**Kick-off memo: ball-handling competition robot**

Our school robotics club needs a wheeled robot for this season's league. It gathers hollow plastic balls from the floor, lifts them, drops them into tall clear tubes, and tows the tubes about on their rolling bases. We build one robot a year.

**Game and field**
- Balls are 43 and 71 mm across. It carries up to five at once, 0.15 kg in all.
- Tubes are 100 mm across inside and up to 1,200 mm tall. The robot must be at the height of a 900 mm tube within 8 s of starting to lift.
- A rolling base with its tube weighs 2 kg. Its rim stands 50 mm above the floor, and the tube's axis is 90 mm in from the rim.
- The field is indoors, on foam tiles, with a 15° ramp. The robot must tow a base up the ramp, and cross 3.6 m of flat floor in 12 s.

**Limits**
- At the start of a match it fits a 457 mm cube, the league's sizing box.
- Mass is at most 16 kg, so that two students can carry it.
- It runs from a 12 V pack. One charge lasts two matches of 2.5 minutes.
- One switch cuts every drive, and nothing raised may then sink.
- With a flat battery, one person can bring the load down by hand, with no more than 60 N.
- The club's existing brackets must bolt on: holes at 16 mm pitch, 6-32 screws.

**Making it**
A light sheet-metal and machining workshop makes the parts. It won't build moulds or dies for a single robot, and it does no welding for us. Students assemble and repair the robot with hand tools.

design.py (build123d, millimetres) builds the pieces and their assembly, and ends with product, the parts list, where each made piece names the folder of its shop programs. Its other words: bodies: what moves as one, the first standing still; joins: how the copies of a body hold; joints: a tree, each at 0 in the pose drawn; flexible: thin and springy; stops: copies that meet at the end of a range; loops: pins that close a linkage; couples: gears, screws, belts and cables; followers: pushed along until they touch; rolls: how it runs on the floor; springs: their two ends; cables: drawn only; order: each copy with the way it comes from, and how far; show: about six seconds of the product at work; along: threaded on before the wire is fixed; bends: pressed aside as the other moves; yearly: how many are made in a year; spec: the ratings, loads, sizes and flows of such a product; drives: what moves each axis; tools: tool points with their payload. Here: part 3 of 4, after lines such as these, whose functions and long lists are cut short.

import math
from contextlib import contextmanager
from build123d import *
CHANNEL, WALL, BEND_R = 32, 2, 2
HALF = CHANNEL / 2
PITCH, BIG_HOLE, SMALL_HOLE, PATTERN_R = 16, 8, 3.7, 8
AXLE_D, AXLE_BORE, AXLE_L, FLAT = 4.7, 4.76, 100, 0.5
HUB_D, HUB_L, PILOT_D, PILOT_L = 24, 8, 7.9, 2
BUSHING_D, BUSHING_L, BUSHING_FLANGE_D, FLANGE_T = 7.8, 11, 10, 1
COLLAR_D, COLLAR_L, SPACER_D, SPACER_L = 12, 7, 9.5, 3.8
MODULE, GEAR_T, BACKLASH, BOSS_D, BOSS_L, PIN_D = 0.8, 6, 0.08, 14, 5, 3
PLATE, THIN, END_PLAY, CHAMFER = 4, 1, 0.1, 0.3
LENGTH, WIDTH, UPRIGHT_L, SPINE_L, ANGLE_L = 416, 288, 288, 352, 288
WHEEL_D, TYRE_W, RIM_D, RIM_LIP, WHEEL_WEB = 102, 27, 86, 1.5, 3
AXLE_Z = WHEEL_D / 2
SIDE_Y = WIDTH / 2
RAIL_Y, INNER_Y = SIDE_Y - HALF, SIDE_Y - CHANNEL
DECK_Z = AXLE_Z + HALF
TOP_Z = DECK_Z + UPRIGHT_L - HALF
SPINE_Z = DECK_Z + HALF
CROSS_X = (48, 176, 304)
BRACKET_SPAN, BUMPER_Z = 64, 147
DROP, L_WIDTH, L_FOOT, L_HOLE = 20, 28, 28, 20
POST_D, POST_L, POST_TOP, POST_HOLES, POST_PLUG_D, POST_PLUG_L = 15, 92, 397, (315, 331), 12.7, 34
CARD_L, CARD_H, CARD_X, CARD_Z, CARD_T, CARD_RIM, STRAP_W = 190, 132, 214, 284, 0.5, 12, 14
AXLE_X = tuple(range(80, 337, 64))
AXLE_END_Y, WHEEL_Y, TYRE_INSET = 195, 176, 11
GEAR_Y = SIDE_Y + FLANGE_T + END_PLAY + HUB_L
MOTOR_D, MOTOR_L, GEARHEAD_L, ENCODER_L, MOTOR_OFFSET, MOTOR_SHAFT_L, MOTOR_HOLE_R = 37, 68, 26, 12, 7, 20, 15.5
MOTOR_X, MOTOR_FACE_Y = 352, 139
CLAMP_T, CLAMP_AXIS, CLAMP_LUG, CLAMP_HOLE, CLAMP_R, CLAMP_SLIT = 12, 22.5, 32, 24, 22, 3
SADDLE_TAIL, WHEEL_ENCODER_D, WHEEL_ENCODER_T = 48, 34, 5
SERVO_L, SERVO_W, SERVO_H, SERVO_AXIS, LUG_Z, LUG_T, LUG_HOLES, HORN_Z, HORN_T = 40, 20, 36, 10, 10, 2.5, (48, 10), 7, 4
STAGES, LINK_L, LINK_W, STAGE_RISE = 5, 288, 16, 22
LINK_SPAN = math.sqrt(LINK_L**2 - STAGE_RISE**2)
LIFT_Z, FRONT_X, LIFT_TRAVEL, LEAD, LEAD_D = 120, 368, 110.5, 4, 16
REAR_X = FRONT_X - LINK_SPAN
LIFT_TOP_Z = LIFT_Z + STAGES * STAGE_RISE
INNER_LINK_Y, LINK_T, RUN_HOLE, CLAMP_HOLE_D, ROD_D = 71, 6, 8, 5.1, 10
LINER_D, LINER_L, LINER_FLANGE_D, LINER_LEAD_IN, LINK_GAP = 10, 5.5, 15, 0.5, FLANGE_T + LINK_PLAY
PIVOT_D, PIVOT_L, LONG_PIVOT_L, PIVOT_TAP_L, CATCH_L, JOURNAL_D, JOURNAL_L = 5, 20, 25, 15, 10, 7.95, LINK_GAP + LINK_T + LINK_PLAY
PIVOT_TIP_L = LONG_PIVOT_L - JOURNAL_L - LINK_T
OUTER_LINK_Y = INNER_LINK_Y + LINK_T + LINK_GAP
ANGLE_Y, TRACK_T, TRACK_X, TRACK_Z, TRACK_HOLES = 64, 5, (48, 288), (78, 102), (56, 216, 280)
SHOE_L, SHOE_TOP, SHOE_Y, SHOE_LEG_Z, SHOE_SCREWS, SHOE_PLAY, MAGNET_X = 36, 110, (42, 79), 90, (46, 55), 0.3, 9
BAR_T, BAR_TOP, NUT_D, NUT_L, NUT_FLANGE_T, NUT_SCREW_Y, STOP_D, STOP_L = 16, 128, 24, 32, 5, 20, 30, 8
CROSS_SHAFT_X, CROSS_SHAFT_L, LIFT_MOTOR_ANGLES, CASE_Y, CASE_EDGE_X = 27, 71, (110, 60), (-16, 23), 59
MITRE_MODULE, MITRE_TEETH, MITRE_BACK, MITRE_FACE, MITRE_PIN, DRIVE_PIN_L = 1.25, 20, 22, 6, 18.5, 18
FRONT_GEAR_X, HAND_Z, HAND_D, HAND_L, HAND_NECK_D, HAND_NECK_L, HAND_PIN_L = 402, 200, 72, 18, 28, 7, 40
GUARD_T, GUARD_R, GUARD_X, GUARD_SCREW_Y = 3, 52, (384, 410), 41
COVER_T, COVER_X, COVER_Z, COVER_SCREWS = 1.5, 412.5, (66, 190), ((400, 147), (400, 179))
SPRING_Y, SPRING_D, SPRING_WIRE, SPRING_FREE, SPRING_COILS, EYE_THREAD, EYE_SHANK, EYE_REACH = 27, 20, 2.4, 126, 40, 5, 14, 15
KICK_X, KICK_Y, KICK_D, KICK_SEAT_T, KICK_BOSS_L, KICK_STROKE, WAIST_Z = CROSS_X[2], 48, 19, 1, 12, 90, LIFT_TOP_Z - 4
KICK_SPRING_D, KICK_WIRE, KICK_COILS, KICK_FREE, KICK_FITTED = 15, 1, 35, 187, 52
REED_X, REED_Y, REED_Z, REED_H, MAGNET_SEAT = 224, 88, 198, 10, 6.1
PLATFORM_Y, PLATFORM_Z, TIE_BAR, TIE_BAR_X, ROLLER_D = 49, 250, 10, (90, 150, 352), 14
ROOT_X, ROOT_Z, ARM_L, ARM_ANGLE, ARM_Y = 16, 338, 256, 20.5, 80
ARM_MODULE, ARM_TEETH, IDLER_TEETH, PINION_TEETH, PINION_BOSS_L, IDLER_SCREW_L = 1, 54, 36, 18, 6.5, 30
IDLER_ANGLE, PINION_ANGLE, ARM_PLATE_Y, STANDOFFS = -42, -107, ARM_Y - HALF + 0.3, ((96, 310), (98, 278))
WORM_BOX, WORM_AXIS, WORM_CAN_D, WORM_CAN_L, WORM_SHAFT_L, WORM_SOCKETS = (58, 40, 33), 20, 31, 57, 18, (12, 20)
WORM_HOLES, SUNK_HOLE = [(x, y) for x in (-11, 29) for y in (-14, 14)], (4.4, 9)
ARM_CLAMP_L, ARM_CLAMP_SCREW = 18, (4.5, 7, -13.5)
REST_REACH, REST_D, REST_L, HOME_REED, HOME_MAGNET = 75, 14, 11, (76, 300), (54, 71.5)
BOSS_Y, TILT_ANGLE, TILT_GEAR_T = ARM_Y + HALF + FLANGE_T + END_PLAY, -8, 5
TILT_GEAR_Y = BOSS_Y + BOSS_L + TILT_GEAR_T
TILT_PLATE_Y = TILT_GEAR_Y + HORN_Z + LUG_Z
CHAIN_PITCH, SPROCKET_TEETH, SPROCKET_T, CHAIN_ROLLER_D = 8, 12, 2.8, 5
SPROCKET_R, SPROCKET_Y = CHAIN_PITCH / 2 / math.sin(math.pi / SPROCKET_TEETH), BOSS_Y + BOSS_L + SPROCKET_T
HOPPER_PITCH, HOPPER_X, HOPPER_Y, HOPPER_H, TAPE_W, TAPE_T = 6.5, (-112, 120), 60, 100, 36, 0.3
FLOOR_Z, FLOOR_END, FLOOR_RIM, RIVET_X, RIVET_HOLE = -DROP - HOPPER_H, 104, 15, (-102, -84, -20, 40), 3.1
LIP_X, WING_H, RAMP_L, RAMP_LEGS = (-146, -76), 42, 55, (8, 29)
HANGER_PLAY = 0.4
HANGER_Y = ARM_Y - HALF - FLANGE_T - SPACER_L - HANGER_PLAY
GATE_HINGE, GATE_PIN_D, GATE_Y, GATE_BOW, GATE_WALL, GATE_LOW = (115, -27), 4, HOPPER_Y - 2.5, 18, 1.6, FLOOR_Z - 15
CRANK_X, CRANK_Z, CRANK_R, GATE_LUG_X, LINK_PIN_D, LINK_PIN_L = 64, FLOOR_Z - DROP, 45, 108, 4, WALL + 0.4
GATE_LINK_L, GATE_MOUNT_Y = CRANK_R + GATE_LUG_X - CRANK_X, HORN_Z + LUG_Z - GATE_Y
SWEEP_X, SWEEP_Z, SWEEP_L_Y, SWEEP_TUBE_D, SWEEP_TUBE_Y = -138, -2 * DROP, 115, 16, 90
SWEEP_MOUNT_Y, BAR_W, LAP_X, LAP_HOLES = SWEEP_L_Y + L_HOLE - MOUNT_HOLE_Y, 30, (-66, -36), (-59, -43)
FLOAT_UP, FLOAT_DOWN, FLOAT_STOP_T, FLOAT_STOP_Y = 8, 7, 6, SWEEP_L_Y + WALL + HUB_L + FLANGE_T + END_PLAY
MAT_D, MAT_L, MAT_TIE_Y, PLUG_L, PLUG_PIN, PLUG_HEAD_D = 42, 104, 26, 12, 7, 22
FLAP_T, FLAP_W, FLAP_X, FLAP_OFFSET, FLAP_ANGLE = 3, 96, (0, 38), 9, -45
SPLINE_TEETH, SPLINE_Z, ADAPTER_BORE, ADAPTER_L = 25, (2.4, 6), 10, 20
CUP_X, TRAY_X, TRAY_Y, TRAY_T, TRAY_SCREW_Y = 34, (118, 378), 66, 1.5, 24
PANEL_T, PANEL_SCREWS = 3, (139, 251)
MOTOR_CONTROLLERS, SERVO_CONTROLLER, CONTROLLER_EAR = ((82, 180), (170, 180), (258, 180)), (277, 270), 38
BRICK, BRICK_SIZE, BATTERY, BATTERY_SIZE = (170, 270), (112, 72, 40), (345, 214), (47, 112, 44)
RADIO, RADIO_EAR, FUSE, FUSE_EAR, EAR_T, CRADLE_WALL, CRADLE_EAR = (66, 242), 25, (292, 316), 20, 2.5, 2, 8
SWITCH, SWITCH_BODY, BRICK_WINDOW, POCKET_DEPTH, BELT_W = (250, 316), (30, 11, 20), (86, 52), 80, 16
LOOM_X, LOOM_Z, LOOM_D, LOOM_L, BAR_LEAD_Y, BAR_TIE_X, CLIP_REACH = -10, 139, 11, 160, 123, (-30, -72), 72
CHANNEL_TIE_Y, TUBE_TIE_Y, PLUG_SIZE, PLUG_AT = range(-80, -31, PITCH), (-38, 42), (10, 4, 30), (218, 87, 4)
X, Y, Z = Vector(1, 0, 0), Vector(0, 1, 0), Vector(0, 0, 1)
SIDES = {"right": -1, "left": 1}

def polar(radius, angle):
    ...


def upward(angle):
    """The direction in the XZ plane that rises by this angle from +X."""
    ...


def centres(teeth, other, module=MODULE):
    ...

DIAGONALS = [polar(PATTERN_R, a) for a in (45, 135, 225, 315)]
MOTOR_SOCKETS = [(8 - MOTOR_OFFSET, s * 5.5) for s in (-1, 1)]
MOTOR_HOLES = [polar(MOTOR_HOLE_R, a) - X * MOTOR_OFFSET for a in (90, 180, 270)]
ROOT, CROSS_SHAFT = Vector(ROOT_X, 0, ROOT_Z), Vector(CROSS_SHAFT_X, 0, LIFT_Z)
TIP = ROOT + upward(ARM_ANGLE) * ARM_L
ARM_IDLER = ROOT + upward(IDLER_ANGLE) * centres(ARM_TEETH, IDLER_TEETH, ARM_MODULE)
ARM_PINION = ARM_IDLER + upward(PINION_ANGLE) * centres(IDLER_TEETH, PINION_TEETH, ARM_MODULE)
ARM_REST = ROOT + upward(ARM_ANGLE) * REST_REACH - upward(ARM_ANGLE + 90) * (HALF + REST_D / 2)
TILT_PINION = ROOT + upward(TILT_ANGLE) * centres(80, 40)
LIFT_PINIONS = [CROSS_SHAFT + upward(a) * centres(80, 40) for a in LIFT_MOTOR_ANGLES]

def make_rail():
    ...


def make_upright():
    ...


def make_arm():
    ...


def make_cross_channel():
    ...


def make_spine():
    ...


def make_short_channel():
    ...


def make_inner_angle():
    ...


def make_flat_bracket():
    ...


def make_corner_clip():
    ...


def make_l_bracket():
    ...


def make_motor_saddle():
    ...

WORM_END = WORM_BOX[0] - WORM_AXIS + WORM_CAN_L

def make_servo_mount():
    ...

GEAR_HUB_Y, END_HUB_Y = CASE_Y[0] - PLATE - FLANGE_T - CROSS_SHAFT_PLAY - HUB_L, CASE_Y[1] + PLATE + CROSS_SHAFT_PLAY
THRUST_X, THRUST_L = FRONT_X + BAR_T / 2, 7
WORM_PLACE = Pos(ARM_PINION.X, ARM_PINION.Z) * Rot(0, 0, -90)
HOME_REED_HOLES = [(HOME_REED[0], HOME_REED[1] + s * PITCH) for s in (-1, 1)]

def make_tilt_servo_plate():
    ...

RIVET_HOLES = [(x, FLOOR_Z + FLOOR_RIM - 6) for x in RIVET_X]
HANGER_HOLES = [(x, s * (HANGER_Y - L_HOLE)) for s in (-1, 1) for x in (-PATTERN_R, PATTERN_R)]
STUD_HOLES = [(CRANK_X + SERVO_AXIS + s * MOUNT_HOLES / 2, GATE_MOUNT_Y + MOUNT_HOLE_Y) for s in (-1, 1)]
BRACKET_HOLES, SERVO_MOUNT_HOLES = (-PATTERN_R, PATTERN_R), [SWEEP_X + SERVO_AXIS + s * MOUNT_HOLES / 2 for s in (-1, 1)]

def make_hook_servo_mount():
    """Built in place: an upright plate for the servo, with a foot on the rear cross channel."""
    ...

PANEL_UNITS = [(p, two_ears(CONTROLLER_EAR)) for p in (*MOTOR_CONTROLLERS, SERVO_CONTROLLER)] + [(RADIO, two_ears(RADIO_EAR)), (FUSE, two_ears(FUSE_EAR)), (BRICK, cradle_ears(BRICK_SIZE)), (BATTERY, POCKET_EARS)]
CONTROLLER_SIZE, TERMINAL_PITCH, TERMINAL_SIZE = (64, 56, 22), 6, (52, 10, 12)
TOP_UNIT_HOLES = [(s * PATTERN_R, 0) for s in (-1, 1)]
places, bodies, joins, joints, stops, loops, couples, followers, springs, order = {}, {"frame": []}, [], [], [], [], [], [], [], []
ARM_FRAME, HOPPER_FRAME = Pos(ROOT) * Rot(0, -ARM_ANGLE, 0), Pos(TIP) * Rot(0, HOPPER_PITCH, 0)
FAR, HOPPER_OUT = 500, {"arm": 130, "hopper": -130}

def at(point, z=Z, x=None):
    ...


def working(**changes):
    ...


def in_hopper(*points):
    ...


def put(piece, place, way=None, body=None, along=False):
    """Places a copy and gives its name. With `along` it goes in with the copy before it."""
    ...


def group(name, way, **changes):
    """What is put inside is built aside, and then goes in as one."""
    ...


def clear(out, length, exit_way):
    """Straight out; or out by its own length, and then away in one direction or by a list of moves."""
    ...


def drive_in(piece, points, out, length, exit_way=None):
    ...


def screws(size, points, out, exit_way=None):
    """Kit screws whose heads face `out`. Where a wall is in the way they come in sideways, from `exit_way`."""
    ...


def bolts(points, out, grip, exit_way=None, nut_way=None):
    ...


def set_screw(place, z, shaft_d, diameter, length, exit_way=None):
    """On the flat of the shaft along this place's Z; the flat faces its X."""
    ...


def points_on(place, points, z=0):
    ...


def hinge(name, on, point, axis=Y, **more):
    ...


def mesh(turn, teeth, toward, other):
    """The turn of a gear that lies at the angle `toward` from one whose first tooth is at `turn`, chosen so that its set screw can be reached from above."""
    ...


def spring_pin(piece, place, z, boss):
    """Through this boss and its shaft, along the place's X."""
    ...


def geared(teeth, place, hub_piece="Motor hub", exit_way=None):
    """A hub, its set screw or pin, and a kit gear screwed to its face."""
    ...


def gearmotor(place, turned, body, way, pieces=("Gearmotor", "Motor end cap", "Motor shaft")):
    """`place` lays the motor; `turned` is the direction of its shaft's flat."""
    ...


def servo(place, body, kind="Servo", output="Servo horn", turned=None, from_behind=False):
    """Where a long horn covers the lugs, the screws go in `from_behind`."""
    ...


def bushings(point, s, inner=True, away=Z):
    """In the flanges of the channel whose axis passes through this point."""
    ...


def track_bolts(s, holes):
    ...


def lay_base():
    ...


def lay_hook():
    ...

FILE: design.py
def lay_drive(side, s):
    """The pinion meshes with the front wheel's gear; idlers carry the motion back."""
    front, body_at = Vector(AXLE_X[-1], 0, AXLE_Z), Vector(MOTOR_X, 0, DECK_Z + WALL + CLAMP_AXIS)
    reach, mesh_r = (body_at - front).length, centres(80, 40)
    toward = math.degrees(math.atan2(body_at.Z - front.Z, body_at.X - front.X) + math.acos((reach**2 + mesh_r**2 - MOTOR_OFFSET**2) / (2 * reach * mesh_r)))
    pinion_at, out, turn, last = front + upward(toward) * mesh_r, Y * s, 270, None
    names = [f"{side} {name}" for name in ("front wheel", "front idler", "middle wheel", "rear idler", "rear wheel")]
    saddle, motor = Vector(MOTOR_X, s * RAIL_Y, DECK_Z), f"{side} motor"
    for piece, d in (("Rail spacer", -CLAMP_HOLE), ("Clip spacer", CLAMP_HOLE)):
        put(piece, at(saddle + X * d, -Z), Z)
    put("Motor saddle", at(saddle, Z, X), Z)
    clamp = put("Motor clamp", at(saddle + Z * WALL + Y * CLAMP_T / 2, -Y, X), Z)
    flat = upward(mesh(90, 80, toward, 40))
    face = at(pinion_at + out * MOTOR_FACE_Y, out, pinion_at - body_at)
    pair = gearmotor(face, flat, motor, out)
    joins.append([put("Wheel encoder", face, out), pair[0], "glue"])
    bolts([saddle + X * d + Z * (WALL + CLAMP_LUG) for d in (-CLAMP_HOLE, CLAMP_HOLE)], Z, CLAMP_LUG + WALL + CHANNEL)
    joins.append([clamp, pair[0], "clamp"])
    gears, tyres = [], {}
    for x, name in zip(reversed(AXLE_X), names):
        centre = Vector(x, 0, AXLE_Z)
        turn = mesh(turn, 80, 180, 80) if last else turn
        bushings(centre + out * RAIL_Y, s, away=-Z)
        with working(body=name):
            put("Axle", at(centre + out * AXLE_END_Y, -out, upward(turn)), out)
            collar = at(centre + out * (INNER_Y - FLANGE_T - END_PLAY), -out, upward(turn))
            put("Collar", collar, [-out * 18, -Z * FAR])
            set_screw(collar, COLLAR_L / 2, AXLE_D, 4, 4)
            place = at(centre + out * GEAR_Y, out, upward(turn))
            put("Axle hub", place, out)
            set_screw(place, -HUB_L / 2, AXLE_D, 4, 8)
            gears.append(put("Gear 80", place, out))
            screws("1/2", points_on(place, DIAGONALS, GEAR_T), out)
        hinge(name, "frame", centre + out * RAIL_Y)
        if last:
            couples.append({"follows": name, "drive": last, "ratio": -1, "between": gears[:-3:-1]})
        last, tyres[name] = name, at(centre + out * WHEEL_Y, out, upward(turn))
    with working(body=motor):
        pinion = geared(40, at(pinion_at + out * GEAR_Y, out, flat))
    hinge(motor, "frame", pinion_at + out * MOTOR_FACE_Y)
    couples.append({"follows": motor, "drive": names[0], "ratio": -2, "between": [pinion, gears[0]]})
    wheels = []
    for name in names[::2]:
        with working(body=name):
            put("Axle hub", tyres[name], out)
            set_screw(tyres[name], -HUB_L / 2, AXLE_D, 4, 8)
            with group(name, out):
                joins.append([put("Wheel centre", tyres[name]), put("Tyre", tyres[name], -out), "press"])
            wheels.append([name, joins[-1][1]])
            screws("5/16", points_on(tyres[name], DIAGONALS, WHEEL_WEB), out)
    return pair, wheels


def lay_lead_screw():
    axis, rear_face, front_face = Vector(0, 0, LIFT_Z), REAR_X - BAR_T / 2, FRONT_X - BAR_T / 2
    flange = rear_face - NUT_FLANGE_T
    with group("carriage", X, body="lift"):
        put("Crossbar", at(axis + X * rear_face, X, Y))
        for s in SIDES.values():
            shoe = put("Shoe", at((REAR_X, 0, 0), Z, X * s), -Z)
            screws("1-1/4", [Vector(REAR_X, s * y, SHOE_LEG_Z) for y in SHOE_SCREWS], -Z)
        joins.append([put("Magnet", at((REAR_X - MAGNET_X, SHOE_Y[1], SPINE_Z - 3), -Y), Y), shoe, "glue"])
        screw_pair = [put("Lead screw", at(axis, X, -Z), -X, "lead screw"), put("Lead nut", at(axis + X * flange, X, Y), along=True)]
        drive_in("Screw M4x16", [axis + X * flange + Y * s * NUT_SCREW_Y for s in (-1, 1)], -X, 16)
        for travel, x, out in ((0, flange, -X), (LIFT_TRAVEL, flange + NUT_L + LIFT_TRAVEL, X)):
            collar = put("Stop collar", at(axis + X * x, out, Z), out, "lead screw")
            joins.append([collar, screw_pair[0], "clamp"])
            stops.append({"joint": "lift", "at": travel, "between": [screw_pair[1], collar]})
    joints.append({"name": "lift", "type": "slide", "on": "frame", "moves": "lift", "at": [REAR_X, 0, LIFT_Z], "axis": [1, 0, 0], "range": [0, LIFT_TRAVEL]})
    for s in SIDES.values():
        track_bolts(s, TRACK_HOLES[1:])
    with group("anchor", X):
        joins.append([put("Anchor", at(axis + X * front_face, X, Y)), put("Flanged bush", at(axis + X * front_face, -X), -X), "press"])
        put("Reed switch", at((front_face, 0, REED_Z), -X, -Z), -X)
        screws("5/8", [Vector(front_face - REED_H, 0, REED_Z + d) for d in (-PITCH, PITCH)], -X)
    for s in SIDES.values():
        screws("1/2", [Vector(FRONT_X, s * HALF, SPINE_Z + d) for d in (-PATTERN_R, PATTERN_R)], Y * s)
    for s in SIDES.values():
        rear, front = (axis + X * x + Y * s * SPRING_Y for x in (rear_face + BAR_T, front_face))
        for point, out, body in ((rear, X, "lift"), (front, -X, "frame")):
            put("Eye bolt", at(point, out, Z), clear(out, EYE_SHANK, Z), body)
        ends = rear + X * EYE_REACH, front - X * EYE_REACH
        springs.append({"copy": put("Assist spring", at(ends[0], X), Z), "from": ["lift", list(ends[0])], "to": ["frame", list(ends[1])]})
    hinge("lead screw", "frame", axis + X * FRONT_X, X)
    couples.append({"follows": "lead screw", "drive": "lift", "ratio": -360 / LEAD, "between": screw_pair, "unit": True})
    put("Thrust seat", at(axis + X * THRUST_X, X), X)
    put("Thrust race", at(axis + X * THRUST_X, X), body="lead screw", along=True)
    put("Thrust nut", at(axis + X * (THRUST_X + THRUST_L), X), X, "lead screw")


def lay_hand_wheel():
    put("Gear guard", Location(), X)
    screws("1/2", [Vector(THRUST_X + GUARD_T, s * GUARD_SCREW_Y, LIFT_Z) for s in (-1, 1)], X)
    with working(body="lead screw"):
        large = geared(120, at((FRONT_GEAR_X, 0, LIFT_Z), X, -Z))
    hand = at((FRONT_GEAR_X, 0, HAND_Z), X, Vector(0, *tuple(polar(1, mesh(90, 120, 90, 80)))[:2]))
    with group("hand wheel", X, body="hand wheel"):
        put("Hand wheel", hand * Pos(0, 0, GEAR_T))
        put("Guard cover", Location(), -X, "frame")
        small = put("Gear 80", hand, -X)
        screws("1/2", points_on(hand, DIAGONALS), -X)
        put("Wheel sleeve", at((THRUST_X + END_PLAY, 0, HAND_Z), X), -X, "frame")
    put("Wheel pin", at((THRUST_X + HAND_PIN_L, 0, HAND_Z), X), X)
    for s in SIDES.values():  # the key goes through the holes of the upright
        bolts([Vector(x, s * (GUARD_R + GUARD_T + COVER_T), z) for x, z in COVER_SCREWS], Y * s, GUARD_T + COVER_T, nut_way=-X)
    hinge("hand wheel", "frame", (FRONT_GEAR_X, 0, HAND_Z), X)
    couples.append({"follows": "hand wheel", "drive": "lead screw", "ratio": -120 / 80, "between": [small, large]})


def lay_lift_drive():
    turn = 180 + 180 / MITRE_TEETH
    with working(body="lead screw"):
        place = at(CROSS_SHAFT, X, Z)
        driven = put("Mitre gear", place, -X)
        spring_pin("Drive pin", place, MITRE_PIN, driven)
    with working(body="cross shaft"):
        place, end = at(CROSS_SHAFT, Y, upward(turn)), at(CROSS_SHAFT + Y * END_HUB_Y, -Y, upward(turn))
        driver = put("Mitre gear", place, -X)
        put("Cross shaft", place, [Y * 66, -X * FAR])
        spring_pin("Drive pin", place, MITRE_PIN, driver)
        spring_pin("Drive pin", end, -HUB_L / 2, put("Shaft hub", end, [Y * 9, -X * FAR]))
        wheel = geared(80, at(CROSS_SHAFT + Y * GEAR_HUB_Y, -Y, upward(turn)), "Shaft hub", Z)
    hinge("cross shaft", "frame", CROSS_SHAFT + Y * CASE_Y[0])
    couples.append({"follows": "cross shaft", "drive": "lead screw", "ratio": -1, "between": [driver, driven]})
    motors = []
    for k, (centre, angle) in enumerate(zip(LIFT_PINIONS, LIFT_MOTOR_ANGLES)):
        place, name, flat = at(centre + Y * CASE_Y[0], -Y, -upward(angle)), f"lift motor {k + 1}", upward(mesh(turn, 80, angle, 40))
        motors += gearmotor(place, flat, name, [Y * (MOTOR_SHAFT_L + 1), Z * FAR], ("Lift gearmotor", "Lift motor end cap", "Lift motor shaft"))
        drive_in("Screw M3x8", points_on(place, MOTOR_HOLES, PLATE), -Y, 8, Z)
        hinge(name, "frame", centre + Y * CASE_Y[0])
        with working(body=name):
            couples.append({"follows": name, "drive": "cross shaft", "ratio": -2, "between": [geared(40, at(centre + Y * GEAR_HUB_Y, -Y, flat), exit_way=Z), wheel]})
    return motors


def lay_kickers():
    """A sprung sleeve on a post, under each side of the platform."""
    sleeves = {}
    for side, s in SIDES.items():
        foot, name = Vector(KICK_X, s * KICK_Y, DECK_Z + KICK_SEAT_T), f"{side} kicker"
        with group(name, Z):
            put("Tie rod", at(foot + Z * (KICK_BOSS_L + INNER_LINK_Y)))
            sleeves[side] = put("Kick sleeve", at(foot), Z, name)
            catch = put("Catch screw", at(foot + Z * (KICK_BOSS_L + 2 * INNER_LINK_Y)), Z)
            springs.append({"copy": put("Kick spring", at(foot), -Z), "from": ["frame", list(foot)], "to": [name, list(foot + Z * KICK_FITTED)]})
            seat = put("Kick seat", at(foot - Z * KICK_SEAT_T), -Z)
        drive_in("Long pivot screw", [foot - Z * (KICK_SEAT_T + WALL)], -Z, LONG_PIVOT_L)
        joints.append({"name": name, "type": "slide", "on": "frame", "moves": name, "at": list(foot + Z * KICK_FITTED), "axis": list(Z), "range": [0, KICK_STROKE]})
        stops.extend({"joint": name, "at": travel, "between": [sleeves[side], other]} for travel, other in ((0, seat), (KICK_STROKE, catch)))
    return sleeves


def link_body(kind, stage, side):
    """Links that a rod joins move as one."""
    return f"{kind} links {stage}" if kind == "inner" or stage == STAGES else f"{side} {kind} link {stage}"


def lined_link(piece, place, body, liners):
    with group(f"{piece} {len(places.get(piece, [])) + 1}", Z, body=body):
        name = put(piece, place)
        joins.extend([put("Pivot liner", place * Pos(x, 0, 0), Plane(place).z_dir), name, "press"] for x in liners)
    return name


def pivot(point, s, seat_y, body, nut=False, foot=False):
    """The lined link turns on a steel sleeve, which a flanged screw clamps to the face at `seat_y`. At a `foot` of the scissor the screw passes no second link, and is shorter."""
    out, seat = Y * s, point + Y * s * seat_y
    with working(body=body):
        put("Pivot sleeve", at(seat, out), out)
        screw, length = ("Pivot screw", PIVOT_L) if foot else ("Long pivot screw", LONG_PIVOT_L)
        drive_in(screw, [seat + out * JOURNAL_L], out, length)
        if nut:
            drive_in("Flange nut", [seat - out * LINK_T], -out, PIVOT_TIP_L, Z)


def inward_pivot(point, s, body):
    """The same on the inner face of an outer link, where the nut's flange holds the lined link."""
    out, seat = Y * s, point + Y * s * OUTER_LINK_Y
    with working(body=body):
        put("Pivot sleeve", at(seat, -out), clear(-out, JOURNAL_L, Z))
        drive_in("Long pivot screw", [seat + out * LINK_T], out, LONG_PIVOT_L)
        drive_in("Flange nut", [seat - out * JOURNAL_L], -out, PIVOT_TIP_L, Z)

def lay_scissor():
    """Tie rods join each pair of inner links at the head and, above the lead screw, in the middle."""
    links, slope, face_y = {}, Vector(LINK_SPAN, 0, STAGE_RISE) / LINK_L, INNER_LINK_Y + LINK_T
    for stage in range(1, STAGES + 1):
        z = LIFT_Z + (stage - 1) * STAGE_RISE
        rear, front, rise = Vector(REAR_X, 0, z), Vector(FRONT_X, 0, z), Z * STAGE_RISE
        middle = (rear + front + rise) / 2
        if stage > 1:
            put("Tie rod", at(rear, Y), Z, link_body("inner", stage - 1, ""))
            put("Tie rod", at(middle, Y), Z, link_body("inner", stage, ""))
        for side, s in SIDES.items():
            inner, outer = link_body("inner", stage, side), link_body("outer", stage, side)
            below = [link_body(kind, stage - 1, side) if stage > 1 else base for kind, base in (("outer", "frame"), ("inner", "lift"))]
            if stage == 1:
                lined_link("Inner link", at(front + Y * s * INNER_LINK_Y, -Y * s, rear + rise - front), inner, [0])
                pivot(front, s, INNER_LINK_Y - LINK_GAP, below[0], foot=True)
            else:
                lined_link("Inner link", at(front + Y * s * face_y, Y * s, rear + rise - front), inner, [0])
                inward_pivot(front, s, below[0])
            links[side, stage] = lined_link("Outer link", at(rear + Y * s * OUTER_LINK_Y, -Y * s, slope), outer, [0, LINK_L / 2])
            pivot(rear, s, face_y, below[1], foot=stage == 1)
            pivot(middle, s, face_y, inner, nut=stage == 1)
            for body, on, point in ((inner, below[0], front), (outer, inner, middle), (outer, below[1], rear)):
                point += Y * s * OUTER_LINK_Y
                if any(j["moves"] == body for j in joints):
                    loops.append({"between": [body, on], "at": list(point), "axis": list(Y)})
                else:
                    hinge(body, on, point)
    for stage in range(1, STAGES + 1, 2):
        face = Vector((REAR_X + FRONT_X) / 2, OUTER_LINK_Y + LINK_T, LIFT_Z + (stage - 0.5) * STAGE_RISE)
        for d in (-CLIP_REACH, CLIP_REACH):
            joins.append([put("Cable clip", at(face + slope * d, Y, slope), Y, link_body("outer", stage, "left")), links["left", stage], "glue"])


def lay_platform(kickers):
    with working(body="platform"):
        for k, x in enumerate(TIE_BAR_X):
            bar = put("Tie bar", at((x, 0, PLATFORM_Z - TIE_BAR / 2), Z, X), along=k > 0)
        joins.append([put("Magnet", Pos(TIE_BAR_X[-1], 0, PLATFORM_Z - TIE_BAR), -Z), bar, "glue"])
        for side, s in SIDES.items():
            with group(f"platform side {s + 1}", Y * s):
                cheek = put("Platform side", at(Y * s * (PLATFORM_Y + PLATE / 2), -Y, X))
                joins.append([cheek, put("Flanged bush", at(ROOT + Y * s * (PLATFORM_Y + PLATE), Y * s), Y * s), "press"])
            followers.append({"joint": f"{side} kicker", "between": [kickers[side], cheek], "toward": 1})
            screws("1/2", [Vector(x, s * (PLATFORM_Y + PLATE), PLATFORM_Z - TIE_BAR / 2) for x in TIE_BAR_X], Y * s)
    along, up = upward(ARM_ANGLE), upward(ARM_ANGLE + 90)
    with working(body="arm"):
        tube = put("Arm tube", at(ROOT, Y, up), Y)
        for s in SIDES.values():
            put("Short sleeve" if s > 0 else "Long sleeve", at(ROOT + Y * s * (PLATFORM_Y + PLATE + FLANGE_T + END_PLAY), Y * s), Y * s)
            hub_place = at(ROOT + Y * s * (ARM_Y - HALF + WALL), -Y * s, up)
            with group(f"arm {s + 1}", Y * s):
                arm = put("Arm", at(ROOT + Y * s * ARM_Y - along * HALF, up, along))
                joins.append([put("Clamp hub", hub_place, up), tube, "clamp"])
                if s > 0:
                    arm_gear = put("Arm gear", hub_place * Pos(0, 0, WALL), -Y)
                    joins.append([put("Magnet", ARM_FRAME * at((*HOME_MAGNET, -HALF), -Z), -up), arm, "glue"])
                screws("5/8" if s > 0 else "5/16", points_on(hub_place, DIAGONALS, WALL + GEAR_T * (s > 0)), -Y * s)
                bushings(ROOT + Y * s * ARM_Y, s, inner=False)
                bushings(TIP + Y * s * ARM_Y, s)
            drive_in("Screw M4x12", [Plane(hub_place).from_local_coords(ARM_CLAMP_SCREW)], up, 12)
        joins.extend([put("Tube tie", at(ROOT + Y * y, Y, along), "tied"), tube, "tie"] for y in TUBE_TIE_Y)
        plug_place = ARM_FRAME * at(PLUG_AT, X, Y)
        joins.append([put("Lead plug", plug_place, up), put("Plug tie", plug_place, "tied"), "tie"])
    hinge("arm", "platform", ROOT + Y * (PLATFORM_Y + PLATE / 2), -Y, range=[0, 209])
    with working(body="platform"):
        for x, z in STANDOFFS:
            put("Motor spacer", at((x, PLATFORM_Y + PLATE, z), Y), Y)
        turn, face = mesh(ARM_ANGLE + 90, ARM_TEETH, IDLER_ANGLE, IDLER_TEETH), ARM_PLATE_Y + PLATE
        flat = upward(mesh(turn, IDLER_TEETH, PINION_ANGLE, PINION_TEETH))
        put("Idler sleeve", at(ARM_IDLER + Y * (PLATFORM_Y + PLATE), Y), Y)
        idler = put("Arm idler", at(ARM_IDLER + Y * (ARM_Y - HALF), -Y, upward(turn)), Y, "arm idler")
        hinge("arm idler", "platform", ARM_IDLER + Y * (ARM_Y - HALF - GEAR_T / 2), -Y)
        couples.append({"follows": "arm idler", "drive": "arm", "ratio": -ARM_TEETH / IDLER_TEETH, "between": [idler, arm_gear]})
        with group("arm motor", Y):
            put("Arm motor plate", at(Y * face, -Y, X))
            place = at(Y * face, -Y, X) * WORM_PLACE
            arm_pair = gearmotor(place, flat, "arm motor", Y, ("Arm gearmotor", "Arm motor end cap", "Arm motor shaft"))
            drive_in("Screw M4x10", points_on(place, WORM_HOLES, PLATE), -Y, 10)
            with working(body="arm motor"):
                place = at(ARM_PINION + Y * (ARM_Y - HALF), -Y, flat)
                pinion = put("Arm pinion", place, -Y)
                spring_pin("Pinion pin", place, GEAR_T + PINION_BOSS_L / 2, pinion)
            put("Reed switch", at((HOME_REED[0], face, HOME_REED[1]), Y, -Z), Y)
            bolts([Vector(x, face + REED_H, z) for x, z in HOME_REED_HOLES], Y, REED_H + PLATE)
            stops.append({"joint": "arm", "at": 0, "between": [arm, put("Arm rest", at(ARM_REST + Y * face, Y), Y)]})
            bolts([ARM_REST + Y * ARM_PLATE_Y], -Y, PLATE + REST_L)
        couples.append({"follows": "arm motor", "drive": "arm idler", "ratio": -IDLER_TEETH / PINION_TEETH, "between": [pinion, idler]})
        hinge("arm motor", "platform", ARM_PINION + Y * face, -Y, holds_by=arm_pair)
        drive_in("Idler screw", [ARM_IDLER + Y * PLATFORM_Y], -Y, IDLER_SCREW_L, Z)
        drive_in("Lock nut", [ARM_IDLER + Y * face], Y, 10)
        for k, (x, z) in enumerate(STANDOFFS):
            put("Standoff", at((x, (face + TILT_PLATE_Y) / 2, z), Y), Y, along=k > 0)
        screws("1-1/4", [Vector(x, PLATFORM_Y, z) for x, z in STANDOFFS], -Y, X)
        put("Ball cup", Pos(CUP_X, 0, 0), [Z * 3, -X * FAR])
        screws("1/2", [Vector(TIE_BAR_X[0], s * TRAY_SCREW_Y, PLATFORM_Z + PLATE) for s in (-1, 1)], Z)
        put("Tray", Location(), X)
        screws("5/16", [Vector(x, s * TRAY_SCREW_Y, PLATFORM_Z + TRAY_T) for x in TIE_BAR_X[1:] for s in (-1, 1)], Z)
    return arm_pair


def lay_gate():
    """The servo's horn and a link push the gate open from below."""
    crank = Vector(CRANK_X, -GATE_Y, CRANK_Z)
    ends = crank - X * CRANK_R, Vector(GATE_LUG_X, -GATE_Y, CRANK_Z)
    hinge_at = Vector(GATE_HINGE[0], 0, GATE_HINGE[1])
    with group("gate", X, body="gate"):
        joins.append([put("Gate", Location()), put("Insert", at(ends[1], -Y), -Y), "press"])
    pin = put("Gate pin", at(hinge_at, Y), Y)
    joins.extend([put("Push-on washer", at(hinge_at + Y * s * (HOPPER_Y + TAPE_T), Y * s), Y * s), pin, "clamp"] for s in SIDES.values())
    put("Gate link", at(ends[0] - Y * (LINK_PIN_L - WALL) / 2, -Y, X), -Y, "gate link")
    for end, body in zip(ends, ("gate crank", "gate")):
        put("Link pin", at(end - Y * LINK_PIN_L, -Y), -Y, body)
    hinge("gate crank", "hopper", *in_hopper(crank), -Y, range=[0, 160], after=HOPPER_OUT)
    hinge("gate link", "gate crank", *in_hopper(ends[0]), -Y)
    hinge("gate", "hopper", *in_hopper(hinge_at), -Y)
    loops.append({"between": ["gate link", "gate"], "at": list(*in_hopper(ends[1])), "axis": list(Y)})


def lay_hopper():
    with group("hopper", Z, body="hopper", frame=HOPPER_FRAME):
        shell = put("Hopper", Location())
        joins.extend([put(piece, Location(), Z), shell, "glue"] for piece in ("Mouth tape", "Front tape"))
        hubs = [at(Y * s * (HANGER_Y - WALL), Y * s, Z) for s in SIDES.values()]
        for s, hub_place in zip(SIDES.values(), hubs):
            put("L bracket", at((0, s * HANGER_Y, -DROP), Z, -X * s), Z)
            bolts([Vector(x, y, -DROP - THIN) for x, y in HANGER_HOLES if y * s > 0], -Z, THIN + WALL)
            put("Axle hub", hub_place, [-Y * s * 3, Z * FAR])
            screws("5/16", points_on(hub_place, DIAGONALS, WALL), Y * s)
            put("Axle spacer", at(Y * s * (HANGER_Y + HANGER_PLAY / 2), Y * s), Y * s)
        with group("hopper floor", -Z):
            floor = put("Hopper floor", Location())
            joins.extend([put("Stud", at((x, y, FLOOR_Z + THIN), -Z), Z), floor, "press"] for x, y in STUD_HOLES)
            put("Servo mount", at((CRANK_X + SERVO_AXIS, GATE_MOUNT_Y, FLOOR_Z), Z, X), -Z)
            drive_in("Servo nut", [Vector(x, y, FLOOR_Z - WALL) for x, y in STUD_HOLES], -Z, 6)
            gate_pair = servo(at((CRANK_X, GATE_MOUNT_Y - LUG_Z, CRANK_Z), -Y, X), "gate crank", "Gate servo", "Gate servo horn", -X, from_behind=True)
            for s, leg in zip(SIDES.values(), (Y, Z)):
                joins.append([put("Corner ramp", at((FLOOR_END - RAMP_L, s * (HOPPER_Y - 2 * THIN), FLOOR_Z + THIN), X, leg), Z), floor, "glue"])
            put("Hopper lip", Location(), Z)
        for s in SIDES.values():
            for x, z in RIVET_HOLES:
                put("Long rivet" if x < LIP_X[1] else "Short rivet", at((x, s * HOPPER_Y, z), Y * s), Y * s)
        lay_gate()
    with working(body="hopper", frame=HOPPER_FRAME):
        put("Tip shaft", at(-Y * (FLOAT_STOP_Y + FLOAT_STOP_T), Y, Z), Y)
        for hub_place in hubs:
            set_screw(hub_place, -HUB_L / 2, AXLE_D, 4, 8)
        collar, place = at(Y * BOSS_Y, Y, Z), at(-Y * SPROCKET_Y, Y, Z)
        put("Collar", collar, Y)
        set_screw(collar, COLLAR_L / 2, AXLE_D, 4, 4)
        upper = put("Sprocket", place, -Y)
        set_screw(place, SPROCKET_T + BOSS_L / 2, AXLE_D, 3, 5)
    turn = 90 - HOPPER_PITCH
    with working(body="tilt shaft"):
        put("Tilt shaft", at(ROOT - Y * TILT_GEAR_Y, Y, upward(turn)), -Y)
        place = at(ROOT - Y * SPROCKET_Y, Y, upward(turn))
        lower = put("Sprocket", place, -Y)
        set_screw(place, SPROCKET_T + BOSS_L / 2, AXLE_D, 3, 5)
        place = at(ROOT + Y * TILT_GEAR_Y, -Y, upward(turn))
        tilt_gear = put("Tilt gear", place, Y)
        set_screw(place, TILT_GEAR_T + BOSS_L / 2, AXLE_D, 3, 5)
    chain = put("Chain", at(ROOT - Y * (SPROCKET_Y - SPROCKET_T / 2), Y, upward(ARM_ANGLE)), "threaded", "arm")
    with working(body="platform"):
        with group("tilt servo", Y):
            put("Tilt servo plate", at(Y * (TILT_PLATE_Y + WALL), -Y, X))
            flat = upward(mesh(turn, 80, TILT_ANGLE, 40))
            tilt_pair = servo(at(TILT_PINION + Y * (TILT_PLATE_Y - LUG_Z), -Y, X), "tilt servo", "Tilt servo", "Tilt servo horn", flat)
            with working(body="tilt servo"):
                place = at(TILT_PINION + Y * TILT_GEAR_Y, -Y, flat)
                tilt_pinion = put("Gear 40", place, -Y)
                screws("3/8", points_on(place, DIAGONALS, GEAR_T), -Y)
        screws("1/2", [Vector(x, TILT_PLATE_Y + WALL, z) for x, z in STANDOFFS], Y)
    # The servo turns five times, so it reaches every angle of the hopper wherever the arm stands; it stands still while the hopper stays level
    hinge("hopper", "arm", TIP + Y * ARM_Y, -Y, range=[-215, 0], after={"arm": 130})
    hinge("tilt shaft", "platform", ROOT + Y * (ARM_Y + HALF), -Y)
    hinge("tilt servo", "platform", TILT_PINION + Y * TILT_GEAR_Y, -Y)
    couples.append({"follows": "tilt shaft", "drive": "hopper", "between": [lower, upper], "belt": chain})
    couples.append({"follows": "tilt servo", "drive": "tilt shaft", "ratio": -2, "between": [tilt_pinion, tilt_gear]})
    return tilt_pair, gate_pair


def lay_sweeper():
    """The roller hangs between two bars that swing on the tip shaft, and lies on the balls by its own weight."""
    centre, pairs = Vector(SWEEP_X, 0, SWEEP_Z), []
    plugs = [at(centre + Y * s * SWEEP_TUBE_Y, Y * s, -X) for s in SIDES.values()]
    with group("sweeper", -X, body="sweeper"):
        roll = at(centre, -Y, upward(FLAP_ANGLE))
        tube, mat = put("Sweeper tube", at(centre, Y, -X)), put("Sweeper mat", roll, Y)
        joins.append([mat, tube, "press"])  # rolled tight on the tube, and squeezed by its two ties
        flap = put("Sweeper flap", roll * at(Y * (FLAP_OFFSET + FLAP_T), -Y, X), upward(FLAP_ANGLE))
        joins.append([flap, mat, "glue"])
        for s, plug in zip(SIDES.values(), plugs):
            joins.append([put("Mat tie", at(centre + Y * s * MAT_TIE_Y, Y, upward(150 - 90 * (s < 0))), "tied"), mat, "tie"])
            spring_pin("Plug pin", plug, -PLUG_PIN, put("Tube plug", plug, Y * s))
    for (side, s), plug in zip(SIDES.items(), plugs):
        name, bar_y, hub_place = f"{side} sweeper bar", s * (SWEEP_L_Y + L_HOLE), at(Y * s * (SWEEP_L_Y + WALL), -Y * s, Z)
        with group(name, Y * s, body=name):
            put("L bracket", at((0, s * SWEEP_L_Y, -DROP), Z, X * s))
            root = put("Root strip", at((0, bar_y, WALL - DROP), Z, X), Y * s)
            bar = put("Sweeper bar", at((0, bar_y, -DROP), Z, X), -Z)
            bolts([Vector(x, bar_y, -DROP) for x in (*BRACKET_HOLES, *LAP_HOLES)], -Z, 2 * WALL)
            joins.extend([put("Bar tie", at((x, bar_y, z), X, Y), "tied"), tied, "tie"] for x, z, tied in zip(BAR_TIE_X, (2 * WALL - DROP, WALL - DROP), (root, bar)))
            put("Servo mount", at((SWEEP_X + SERVO_AXIS, s * SWEEP_MOUNT_Y, -DROP), Z, X * s), -Z)
            bolts([Vector(x, bar_y, -DROP - WALL) for x in SERVO_MOUNT_HOLES], -Z, 2 * WALL)
            put("Shaft hub", hub_place, Z)
            screws("5/16", points_on(hub_place, DIAGONALS, WALL), -Y * s)
            put("Bushing", at(Y * s * (SWEEP_L_Y + WALL + HUB_L), Y * s), Y * s)
            output = at(centre + Y * s * (SWEEP_MOUNT_Y - LUG_Z), -Y * s, X)
            pairs += servo(output, "sweeper", "Sweeper servo", "Servo shaft", -X)
            with working(body="sweeper"):
                put("Spline adapter", output * Rot(0, 0, 180), -Y * s)
                drive_in("Screw M3x8", points_on(output, [(0, 0)], SPLINE_Z[1] + WALL), -Y * s, 8)
        with working(body="sweeper"):
            set_screw(plug, HUB_L / 2, ADAPTER_BORE - 0.05, 4, 6)
        stop = put("Float stop", at(Y * (s * (FLOAT_STOP_Y + FLOAT_STOP_T / 2) + FLOAT_STOP_T / 2), -Y, X), Y * s)
        set_screw(at(Y * s * FLOAT_STOP_Y, Y * s, Z), FLOAT_STOP_T / 2, AXLE_D, 3, 5)
        hinge(name, "hopper", TIP + Y * s * (SWEEP_L_Y + WALL), -Y)
        if s < 0:
            joints[-1].update(range=[-FLOAT_UP, FLOAT_DOWN], after=HOPPER_OUT, holds_by="load")
            stops.extend({"joint": name, "at": angle, "between": [root, stop]} for angle in (-FLOAT_UP, FLOAT_DOWN))
            hinge("sweeper", name, *in_hopper(output.position))
        else:
            loops.append({"between": ["sweeper", name], "at": list(*in_hopper(output.position)), "axis": list(Y)})
    return pairs, flap


def lay_heads():
    """Two rods through the platform join the heads of the top links."""
    for kind, x, link_y, piece, bush in (("inner", REAR_X, INNER_LINK_Y, "Tie rod", "Slot roller"), ("outer", FRONT_X, OUTER_LINK_Y, "Pivot rod", "Pivot bush")):
        point = Vector(x, 0, LIFT_TOP_Z)
        with working(body=link_body(kind, STAGES, "")):
            put(piece, at(point, Y), Y)
            for s in SIDES.values():
                put(bush, at(point + Y * s * PLATFORM_Y, Y * s), Y * s)


def fasten_heads():
    for kind, x, link_y in (("inner", REAR_X, INNER_LINK_Y), ("outer", FRONT_X, OUTER_LINK_Y)):
        with working(body=link_body(kind, STAGES, "")):
            for s in SIDES.values():
                drive_in("Pivot screw", [Vector(x, s * (link_y + LINK_T), LIFT_TOP_Z)], Y * s, PIVOT_L)
    hinge("platform", link_body("outer", STAGES, ""), (FRONT_X, PLATFORM_Y + PLATE / 2, LIFT_TOP_Z))
    loops.append({"between": ["platform", link_body("inner", STAGES, "")], "type": "slot", "at": [REAR_X, PLATFORM_Y + PLATE / 2, LIFT_TOP_Z], "axis": list(Y), "along": list(X)})


def on_panel(spot):
    return at((spot[0], SIDE_Y, spot[1]), -Y, X)


def lay_electronics():
    with group("electronics", Y):
        panel = put("Electronics panel", at(Y * (SIDE_Y + PANEL_T), -Y, X))
        joins.append([put("Main switch", at((SWITCH[0], SIDE_Y + PANEL_T, SWITCH[1]), Y, X), Y), panel, "snap"])
        units = [("Motor controller", "Motor terminals")] * 3 + [("Servo controller", "Servo terminals"), ("Radio",), ("Fuse holder",), ("Brick", "Brick cradle"), ("Battery cradle",)]
        for pieces, (spot, ears) in zip(units, PANEL_UNITS):
            for piece in pieces:
                put(piece, on_panel(spot), -Y, along="terminals" in piece)
            bolts(points_on(on_panel(spot), ears, -PANEL_T), Y, PANEL_T + EAR_T)
    bolts([Vector(x, SIDE_Y + PANEL_T, z) for x in (HALF, LENGTH - HALF) for z in PANEL_SCREWS], Y, PANEL_T + WALL, nut_way=Z)
    put("Battery", on_panel(BATTERY), Z)
    joins.append([put("Battery strap", on_panel(BATTERY), "tied"), "Battery cradle-1", "tie"])  # closed by hook and loop
    corner = Vector(-WALL, RAIL_Y, TOP_Z + DROP)
    top = at(corner + X * L_HOLE, Z, -Y)
    with group("mast", Z):
        put("L bracket", at(corner, -Z, Y))
        put("Infrared seeker", top, Z)
        screws("3/8", points_on(top, TOP_UNIT_HOLES, -WALL), -Z)
    bolts(points_on(at(corner - Z * DROP, -X, Z), DIAGONALS[::2]), -X, 2 * WALL, nut_way=[X * 31, Z * FAR])
    loom = put("Split loom", at((LOOM_X, 0, LOOM_Z), Y), "threaded")
    joins.append([loom, "Lift motor plate-1", "press"])
    joins.extend([put("Loom tie", at((LOOM_X, y, LOOM_Z), Y, -X), "tied"), loom, "tie"] for y in (-74.8, 73.2))
    flange = Vector(CROSS_X[0] - HALF + WALL / 2, 0, AXLE_Z - (HALF + BIG_HOLE / 2) / 2 + 0.2)
    joins.extend([put("Channel tie", at(flange + Y * y, Y, -Z), "tied"), "Cross channel-1", "tie"] for y in CHANNEL_TIE_Y)


def lay_right_side():
    for x, inward in ((HALF, X), (LENGTH - HALF, -X)):
        put("Short channel", at((x, -SIDE_Y - HALF, BUMPER_Z - HALF), inward, Z), -Y)
        bolts([Vector(x, -SIDE_Y - WALL, BUMPER_Z + d) for d in (-PATTERN_R, PATTERN_R)], -Y, 2 * WALL, Z, Z)
    rail = put("Rail", at((0, -SIDE_Y - HALF, TOP_Z), -Z, X), -Y)
    for x, outward in ((HALF, -X), (LENGTH - HALF, X)):
        bolts([Vector(x, -SIDE_Y - WALL, TOP_Z + d) for d in (-PATTERN_R, PATTERN_R)], -Y, 2 * WALL, outward, Z)
    for z in POST_HOLES:
        put("Axle spacer", at((LENGTH - WALL, -RAIL_Y, z), -X), Z)
    post = at((LENGTH - WALL - SPACER_L - POST_D / 2, -RAIL_Y, POST_TOP), Z, X)
    put("Flag post", post, Z)
    put("Post plug", post, Z)
    bolts([Vector(LENGTH, -RAIL_Y, z) for z in POST_HOLES], X, WALL + SPACER_L + POST_D, nut_way=Z)
    face = -SIDE_Y - CHANNEL
    holder = put("Card holder", at((CARD_X, face, CARD_Z), -Y, X), -Y)
    card = put("Number card", at((CARD_X, face - THIN, CARD_Z), -Y, X), -Y)
    strap = put("Card strap", at((CARD_X - 14, face - THIN - CARD_T - 0.6, TOP_Z + HALF + 0.6), -Z, -X), Z)
    joins.extend([[holder, rail, "glue"], [card, holder, "glue"], [strap, rail, "glue"], [strap, card, "glue"]])  # adhesive tape


lay_base()
lay_lead_screw()
lay_hand_wheel()
LIFT_MOTORS = lay_lift_drive()
KICKERS = lay_kickers()
DRIVE = {side: lay_drive(side, s) for side, s in SIDES.items()}
lay_scissor()
HOOK_SERVO = lay_hook()
with group("platform", Z):
    ARM_MOTOR = lay_platform(KICKERS)
    TILT_SERVO, GATE_SERVO = lay_hopper()
    with working(body="hopper", frame=HOPPER_FRAME):
        SWEEPER_SERVOS, FLAP = lay_sweeper()
    lay_heads()
fasten_heads()
lay_electronics()
lay_right_side()

# ---------------------------------------------------------------- cables

RED, BLACK, ORANGE, GREY = "#c0281e plastic", "black plastic", "#e08a1e plastic", "#55585c plastic"
POWER_D, DATA_D, FLAT_D, BEND = 2.4, 2.6, 1.6, 4
RUN_Y, RUN_Z = 104, 77
LOOM_Y, LAYER = (88.4, 90.9, 93, 94.7, 88, 89.7, 91.4, 93.1), (1.3,) * 4 + (-1.3,) * 4  # eight leads go up the lift, in two layers
LOOM_SHIFT = 30
MOTORS = places["Gearmotor"] + places["Lift gearmotor"]


def wire(diameter, finish, *route):
    """A cable by its corners, which are rounded. A name in the route is the body that holds the corners after it."""
    body, corners = "frame", []
    for item in route:
        if isinstance(item, str):
            body = item
        else:
            corners.append((body, Vector(item)))
    legs = [b[1] - a[1] for a, b in zip(corners, corners[1:])]
    through = [(*corners[0], legs[0])]
    for k, (before, after) in enumerate(zip(legs, legs[1:]), 1):
        body, corner = corners[k]
        room = min(before.length / (1 + (k > 1)), after.length / (1 + (k < len(legs) - 1)))
        setback = min(BEND * diameter * math.tan(math.radians(before.get_angle(after)) / 2), room)
        through += [(body, corner + leg.normalized() * setback * s, leg) for leg, s in ((before, -1), (after, 1))]
    through.append((*corners[-1], legs[-1]))
    through = [point for point, last in zip(through, [None, *through]) if not last or (point[1] - last[1]).length > 1.5]
    return {"d": diameter, "finish": finish, "through": [[body, list(point), list(way.normalized())] for body, point, way in through]}


def beside(route, k):
    """The route of the k-th wire of a bundle."""
    return [item if isinstance(item, str) else Vector(item) + Vector(1.7, 1.7, 1.7) * (k - 1) for item in route]


def terminal(spot, k, z, count=8):
    x = spot[0] + (k - (count - 1) / 2) * TERMINAL_PITCH
    return [(x, SIDE_Y - 5, spot[1] - CONTROLLER_SIZE[1] / 2 - 7), (x, SIDE_Y - 5, z)]


def socket(spot, x, z, y=RUN_Y, height=CONTROLLER_SIZE[2]):
    return [(spot[0] + x, SIDE_Y - height + 5, spot[1] + z), (spot[0] + x, y, spot[1] + z)]


def port(k, reach, y=0):
    end = Vector(BRICK[0] + BRICK_SIZE[0] / 2, SIDE_Y - 22 + y, BRICK[1] + 13 * (1.5 - k))
    return [end - X * 7, end + X * reach]


def motor_plug(motor, k):
    """Wires 0 and 1 are the motor's, 2 is its encoder's."""
    x, y = MOTOR_SOCKETS[k // 2]
    return [(MOTORS[motor] * Pos(x + (-1.5, 1.5, 0)[k], y, -MOTOR_L - ENCODER_L + z)).position for z in (-14, 3.5)]


def wheel_plug(motor, k):
    """The encoder's lead goes over the clamp's lug to the motor's face."""
    if k < 2:
        return motor_plug(motor, k)
    side, rim = (-1, 1)[motor], WHEEL_ENCODER_D / 2 - MOTOR_OFFSET
    return [(324, side * 100, 110), *[(MOTORS[motor] * Pos(rim + reach, 0, WHEEL_ENCODER_T / 2 - 0.3)).position for reach in (14, -2.5)]]


def worm_plug(k):
    return [(places["Arm gearmotor"][0] * Pos(WORM_END + ENCODER_L / 2 + (-1.5, 1.5, 0)[k], y, -WORM_SOCKETS[k // 2])).position for y in (-31, -11)]


def servo_plug(kind, k):
    return [(places[kind][k] * Pos(-SERVO_AXIS - reach, 0, 5 - SERVO_H)).position for reach in (7, 0)]


def motor_cables(spot, channel, route, encoder=True):
    drop = 130
    starts = [[*ends, (ends[1][0], RUN_Y + 6, drop)] for ends in (terminal(spot, 2 * channel + k, drop) for k in (0, 1))] + [socket(spot, 24 * channel - 12, -14, RUN_Y + 6)]
    kinds = ((POWER_D, RED), (POWER_D, BLACK), (FLAT_D, ORANGE))
    return [wire(*kinds[k], *starts[k], *route(k)) for k in range(2 + encoder)]


def up_the_lift(k):
    """A rolling loop to the carriage, clipped along the left links with a loop round each pivot, and then back along the platform."""
    y, loop, layer = LOOM_Y[k], STAGE_RISE / 2, LAYER[k]
    ends = (REAR_X - loop - layer, FRONT_X + loop - layer)
    route = [(150, y, 100 - layer), "lift", (ends[0], y, 100 - layer)]
    for stage in range(1, STAGES + 1):
        s = 1 if stage % 2 else -1
        route += [link_body("outer" if s > 0 else "inner", stage, "left"), *[(x, y, LIFT_Z + (stage - 0.5) * STAGE_RISE + s * layer) for x in ends[::s]]]
    z = LIFT_TOP_Z + loop + 2.5 - layer
    return [*route, "platform", (ends[1], y, z), (330, y, z), (290, y - LOOM_SHIFT, z), (112 - 2 * layer, y - LOOM_SHIFT, z)]


def to_the_arm_motor(k):
    y, z = LOOM_Y[k] - LOOM_SHIFT, LIFT_TOP_Z + 12
    plug = worm_plug(k)
    return [*up_the_lift(k), (26, y, z), (plug[0].X - 2.6 * k, plug[0].Y, z - 18), (plug[0].X - 2.6 * k, plug[0].Y, plug[0].Z), plug[1]]


def round_about(centre, y, radius, *angles):
    return [centre + Y * y + upward(angle) * radius for angle in angles]


def in_arm(*points):
    return [(ARM_FRAME * Pos(point)).position for point in points]


def round_the_root(k, y):
    """Up from the platform, and in a loop round the arm's root."""
    z = 259 + 1.7 * (k - 6)
    return [*up_the_lift(k), (114.6, LOOM_Y[k] - LOOM_SHIFT, z), (114.6, y, z), (92, y, 308), *round_about(ROOT, y, 22, -70, -160), "arm", *round_about(ROOT, y, 24, 125)]


def round_the_tip(y):
    return [*in_arm((ARM_L - 24, y, 20)), *round_about(TIP, y, 21, 230), "hopper", *round_about(TIP, y, 21, 320, 50), *in_hopper((-16, y, 24))]


def along_the_right_arm(k):
    shift = 1.7 * (k - 6)
    return [*round_the_root(k, shift - 56.5), *in_arm(*[(x, y + shift, z) for x, y, z in ((18, -57, 22), (34, -76, 20), (60, -76, -12), (190, -76, -12), (214, -76, 20))]), *round_the_tip(shift - 61.3)]


def servo_cable(channel, *route):
    ends = socket(SERVO_CONTROLLER, 7 * channel - 17.5, -10, RUN_Y - 3)
    return wire(FLAT_D, ORANGE, *ends, (*ends[1][:2], 100 - 2 * channel), *route)


def along_the_bar(side):
    s, top = SIDES[side], 2 * WALL - DROP + 1
    over = [(-26, s * BAR_LEAD_Y, top), (LAP_X[0] - 1, s * BAR_LEAD_Y, top), (LAP_X[0] - 5, s * BAR_LEAD_Y, top - WALL), (SWEEP_X - 28, s * BAR_LEAD_Y, top - WALL)]
    return [*in_hopper((-16, s * 114, 24)), f"{side} sweeper bar", *in_hopper(*over), *servo_plug("Sweeper servo", s > 0)]


def to_the_left_wheels(k):
    return [*beside([(244, RUN_Y, RUN_Z), (326, RUN_Y, RUN_Z), (326, 44, RUN_Z)][: 3 - 2 * (k == 2)], k), *wheel_plug(1, k)]


def to_the_right_wheels(k):
    run = beside([(146, RUN_Y, 112), (20, RUN_Y, 112), (LOOM_X, 92, LOOM_Z), (LOOM_X, -92, LOOM_Z), (22, -RUN_Y, 122), (22, -96, 73), (22, -56, 73), (90, -56, 73), (120, -32, 73), (322, -32, 73)], k)
    return [*run, *[(324, -40, 106)] * (k == 2), *wheel_plug(0, k)]


LIFT_CONTROLLER, ARM_CONTROLLER, DRIVE_CONTROLLER = MOTOR_CONTROLLERS
POLES = ((RED, 0), (BLACK, 1))

# Rails
#   12 V, 20 A: NiMH pack > blade fuse > main switch > servo controller > the three motor controllers > Wi-Fi module, in 1.3 mm2 wire.
#               The main switch is the stop: it cuts every drive. The fuse guards against a short; the lift, the largest drive, takes 11 A at stall.
#   6 V, 10 A:  made in the servo controller, for five servos that take 9.9 A if all stall.
#   7.4 V, 1 A: the brick's own pack; its ports give 5 V to the sensors and to the controllers' logic.
# Drives and inputs (each motor channel gives 10 A; at stall a wheel motor takes 5 A, a lift motor 5.5 A and the arm motor 6.5 A)
#   Motor controller-1: lift motors 1 and 2, and the encoder of the first.
#   Motor controller-2: arm motor and encoder, up the lift; right drive motor and encoder, through the rear loom.
#   Motor controller-3: left drive motor and encoder.
#   Servo controller: hook servo; tilt servo, up the lift; gate servo and both sweeper servos, up the lift and along the arms.
#   Brick: port 1 the chain of controllers; port 2 both reed switches of the lift, whose encoder tells them apart;
#          port 3 the arm's home switch, up the lift; port 4 the infrared seeker; USB the Wi-Fi module.
cables = [
    *[wire(POWER_D, finish, (BATTERY[0] - 12, 108 - 4 * k, BATTERY[1] + BATTERY_SIZE[1] / 2), (BATTERY[0] - 12, 108 - 4 * k, FUSE[1]), *socket(FUSE, 9 - 4 * k, 0, 108 - 4 * k, 16)[::-1]) for finish, k in POLES],
    wire(POWER_D, RED, *socket(FUSE, -9, 0, 110, 16), *socket(SWITCH, 8, 0, 110, 28)[::-1]),
    wire(POWER_D, RED, *socket(SWITCH, -8, 0, 110, 28), (SWITCH[0] - 8, 110, 220), (286, 110, 220), *terminal(SERVO_CONTROLLER, 3, 220, 4)[::-1]),
    wire(POWER_D, BLACK, *socket(FUSE, -5, 0, 113, 16), (305, 113, 300), (305, 113, 214), *terminal(SERVO_CONTROLLER, 2, 214, 4)[::-1]),
    *[wire(POWER_D, finish, *terminal(SERVO_CONTROLLER, k, 219, 4), (268 + 6 * k, 116, 219), (268 + 6 * k, 116, 126), *terminal(DRIVE_CONTROLLER, 6 + k, 126)[::-1]) for finish, k in POLES],
    *[wire(POWER_D, finish, *terminal(a, 5 - k, 114 + 6 * k), *terminal(b, 6 + k, 114 + 6 * k)[::-1]) for a, b in ((DRIVE_CONTROLLER, ARM_CONTROLLER), (ARM_CONTROLLER, LIFT_CONTROLLER)) for finish, k in POLES],
    *[wire(FLAT_D, finish, *terminal(LIFT_CONTROLLER, 5 - k, 134), (91 - 6 * k, 118, 134), *socket(RADIO, -6 - 4 * k, -8, 118, 18)[::-1]) for finish, k in POLES],
    wire(DATA_D, GREY, *port(0, 10), (236, RUN_Y, 289), *socket(SERVO_CONTROLLER, -20, 18)[::-1]),
    wire(DATA_D, GREY, *socket(SERVO_CONTROLLER, 20, 18, 108), *socket(DRIVE_CONTROLLER, 20, 18, 108)[::-1]),
    *[wire(DATA_D, GREY, *socket(a, -20, 18, 110), *socket(b, 20, 18, 110)[::-1]) for a, b in ((DRIVE_CONTROLLER, ARM_CONTROLLER), (ARM_CONTROLLER, LIFT_CONTROLLER))],
    wire(FLAT_D, GREY, *port(1, 6), (232, 107, 276.5), (232, 107, 71), (323, 107, 71), (323, 53, 71), (323, 53, 100), (355, 53, 145), (355, 0, 156), (355, 0, REED_Z - 24)),
    wire(FLAT_D, GREY, *port(1, 9, 2), (235, 107, 276.5), (235, 107, 74), (REED_X + 38, 107, 74), (REED_X + 38, REED_Y, 74), (REED_X + 24, REED_Y, 74)),

    wire(FLAT_D, GREY, *port(2, 3), (229, 107, 263.5), (229, 107, 98), *up_the_lift(3), (HOME_REED[0], 73.3, 256), (HOME_REED[0], 73.3, HOME_REED[1] - 24)),
    wire(DATA_D, GREY, *port(3, 13), (239, 122, 216), (20, 124, 216), (20, RAIL_Y, 310), (30.5, RAIL_Y, 335), (30.5, RAIL_Y, 366)),
    wire(DATA_D, GREY, (121, 122, 250.5), (106, 122, 250.5), (94, 110, 249), *socket(RADIO, 8, 6, 110, 18)[::-1]),
    *motor_cables(LIFT_CONTROLLER, 0, lambda k: [*beside([(38, 96, 140)], k), *motor_plug(2, k)]),
    *motor_cables(LIFT_CONTROLLER, 1, lambda k: [*beside([(56, 100, 150)], k), *motor_plug(3, k)], encoder=False),
    *motor_cables(ARM_CONTROLLER, 0, to_the_arm_motor),
    *motor_cables(ARM_CONTROLLER, 1, to_the_right_wheels),
    *motor_cables(DRIVE_CONTROLLER, 0, to_the_left_wheels),
    servo_cable(0, *up_the_lift(4), (83, 96, 260), (83, 124, 286), (83, 164, 286), (44, 164, 326), *servo_plug("Tilt servo", 0)),
    servo_cable(1, *along_the_right_arm(5), *along_the_bar("right")),
    servo_cable(2, *along_the_right_arm(6), *in_hopper((-30, -61.3, 4), (-30, -61.3, FLOOR_Z - 7), (-30, -19.5, FLOOR_Z - 7)), *servo_plug("Gate servo", 0)),
    servo_cable(3, *round_the_root(7, 46.5), *in_arm((18, 47, 24), (40, 76, 22), (66, 76, -12), (170, 80, -12), (PLUG_AT[0] - 28, *PLUG_AT[1:]), (PLUG_AT[0] - PLUG_SIZE[2] / 2, *PLUG_AT[1:]))),
    wire(FLAT_D, ORANGE, "arm", *in_arm((PLUG_AT[0] + PLUG_SIZE[2] / 2, *PLUG_AT[1:]), (ARM_L - 12, *PLUG_AT[1:]), (ARM_L - 6, PLUG_AT[1], 24)), "hopper", *in_hopper((-8, 104, 26)), *along_the_bar("left")),
    servo_cable(4, (240, 99, 84), (24, 99, 84), (24, 99, 34), *servo_plug("Servo", 0)),
]


def copies(piece, shape):
    return [place * shape for place in places[piece]]


if __name__ == "__main__":
    assembly = Compound(children=[
        *copies("Rail", make_rail()),  # Rail
        *copies("Upright", make_upright()),  # Upright
        *copies("Arm", make_arm()),  # Arm
        *copies("Cross channel", make_cross_channel()),  # Cross channel
        *copies("Spine", make_spine()),  # Spine
        *copies("Short channel", make_short_channel()),  # Short channel
        *copies("Inner angle", make_inner_angle()),  # Inner angle
        *copies("Flat bracket", make_flat_bracket()),  # Flat bracket
        *copies("Corner clip", make_corner_clip()),  # Corner clip
        *copies("L bracket", make_l_bracket()),  # L bracket
        *copies("Motor saddle", make_motor_saddle()),  # Motor saddle
        *copies("Servo mount", make_servo_mount()),  # Servo mount
        *copies("Tilt servo plate", make_tilt_servo_plate()),  # Tilt servo plate
        *copies("Hook servo mount", make_hook_servo_mount()),  # Hook servo mount
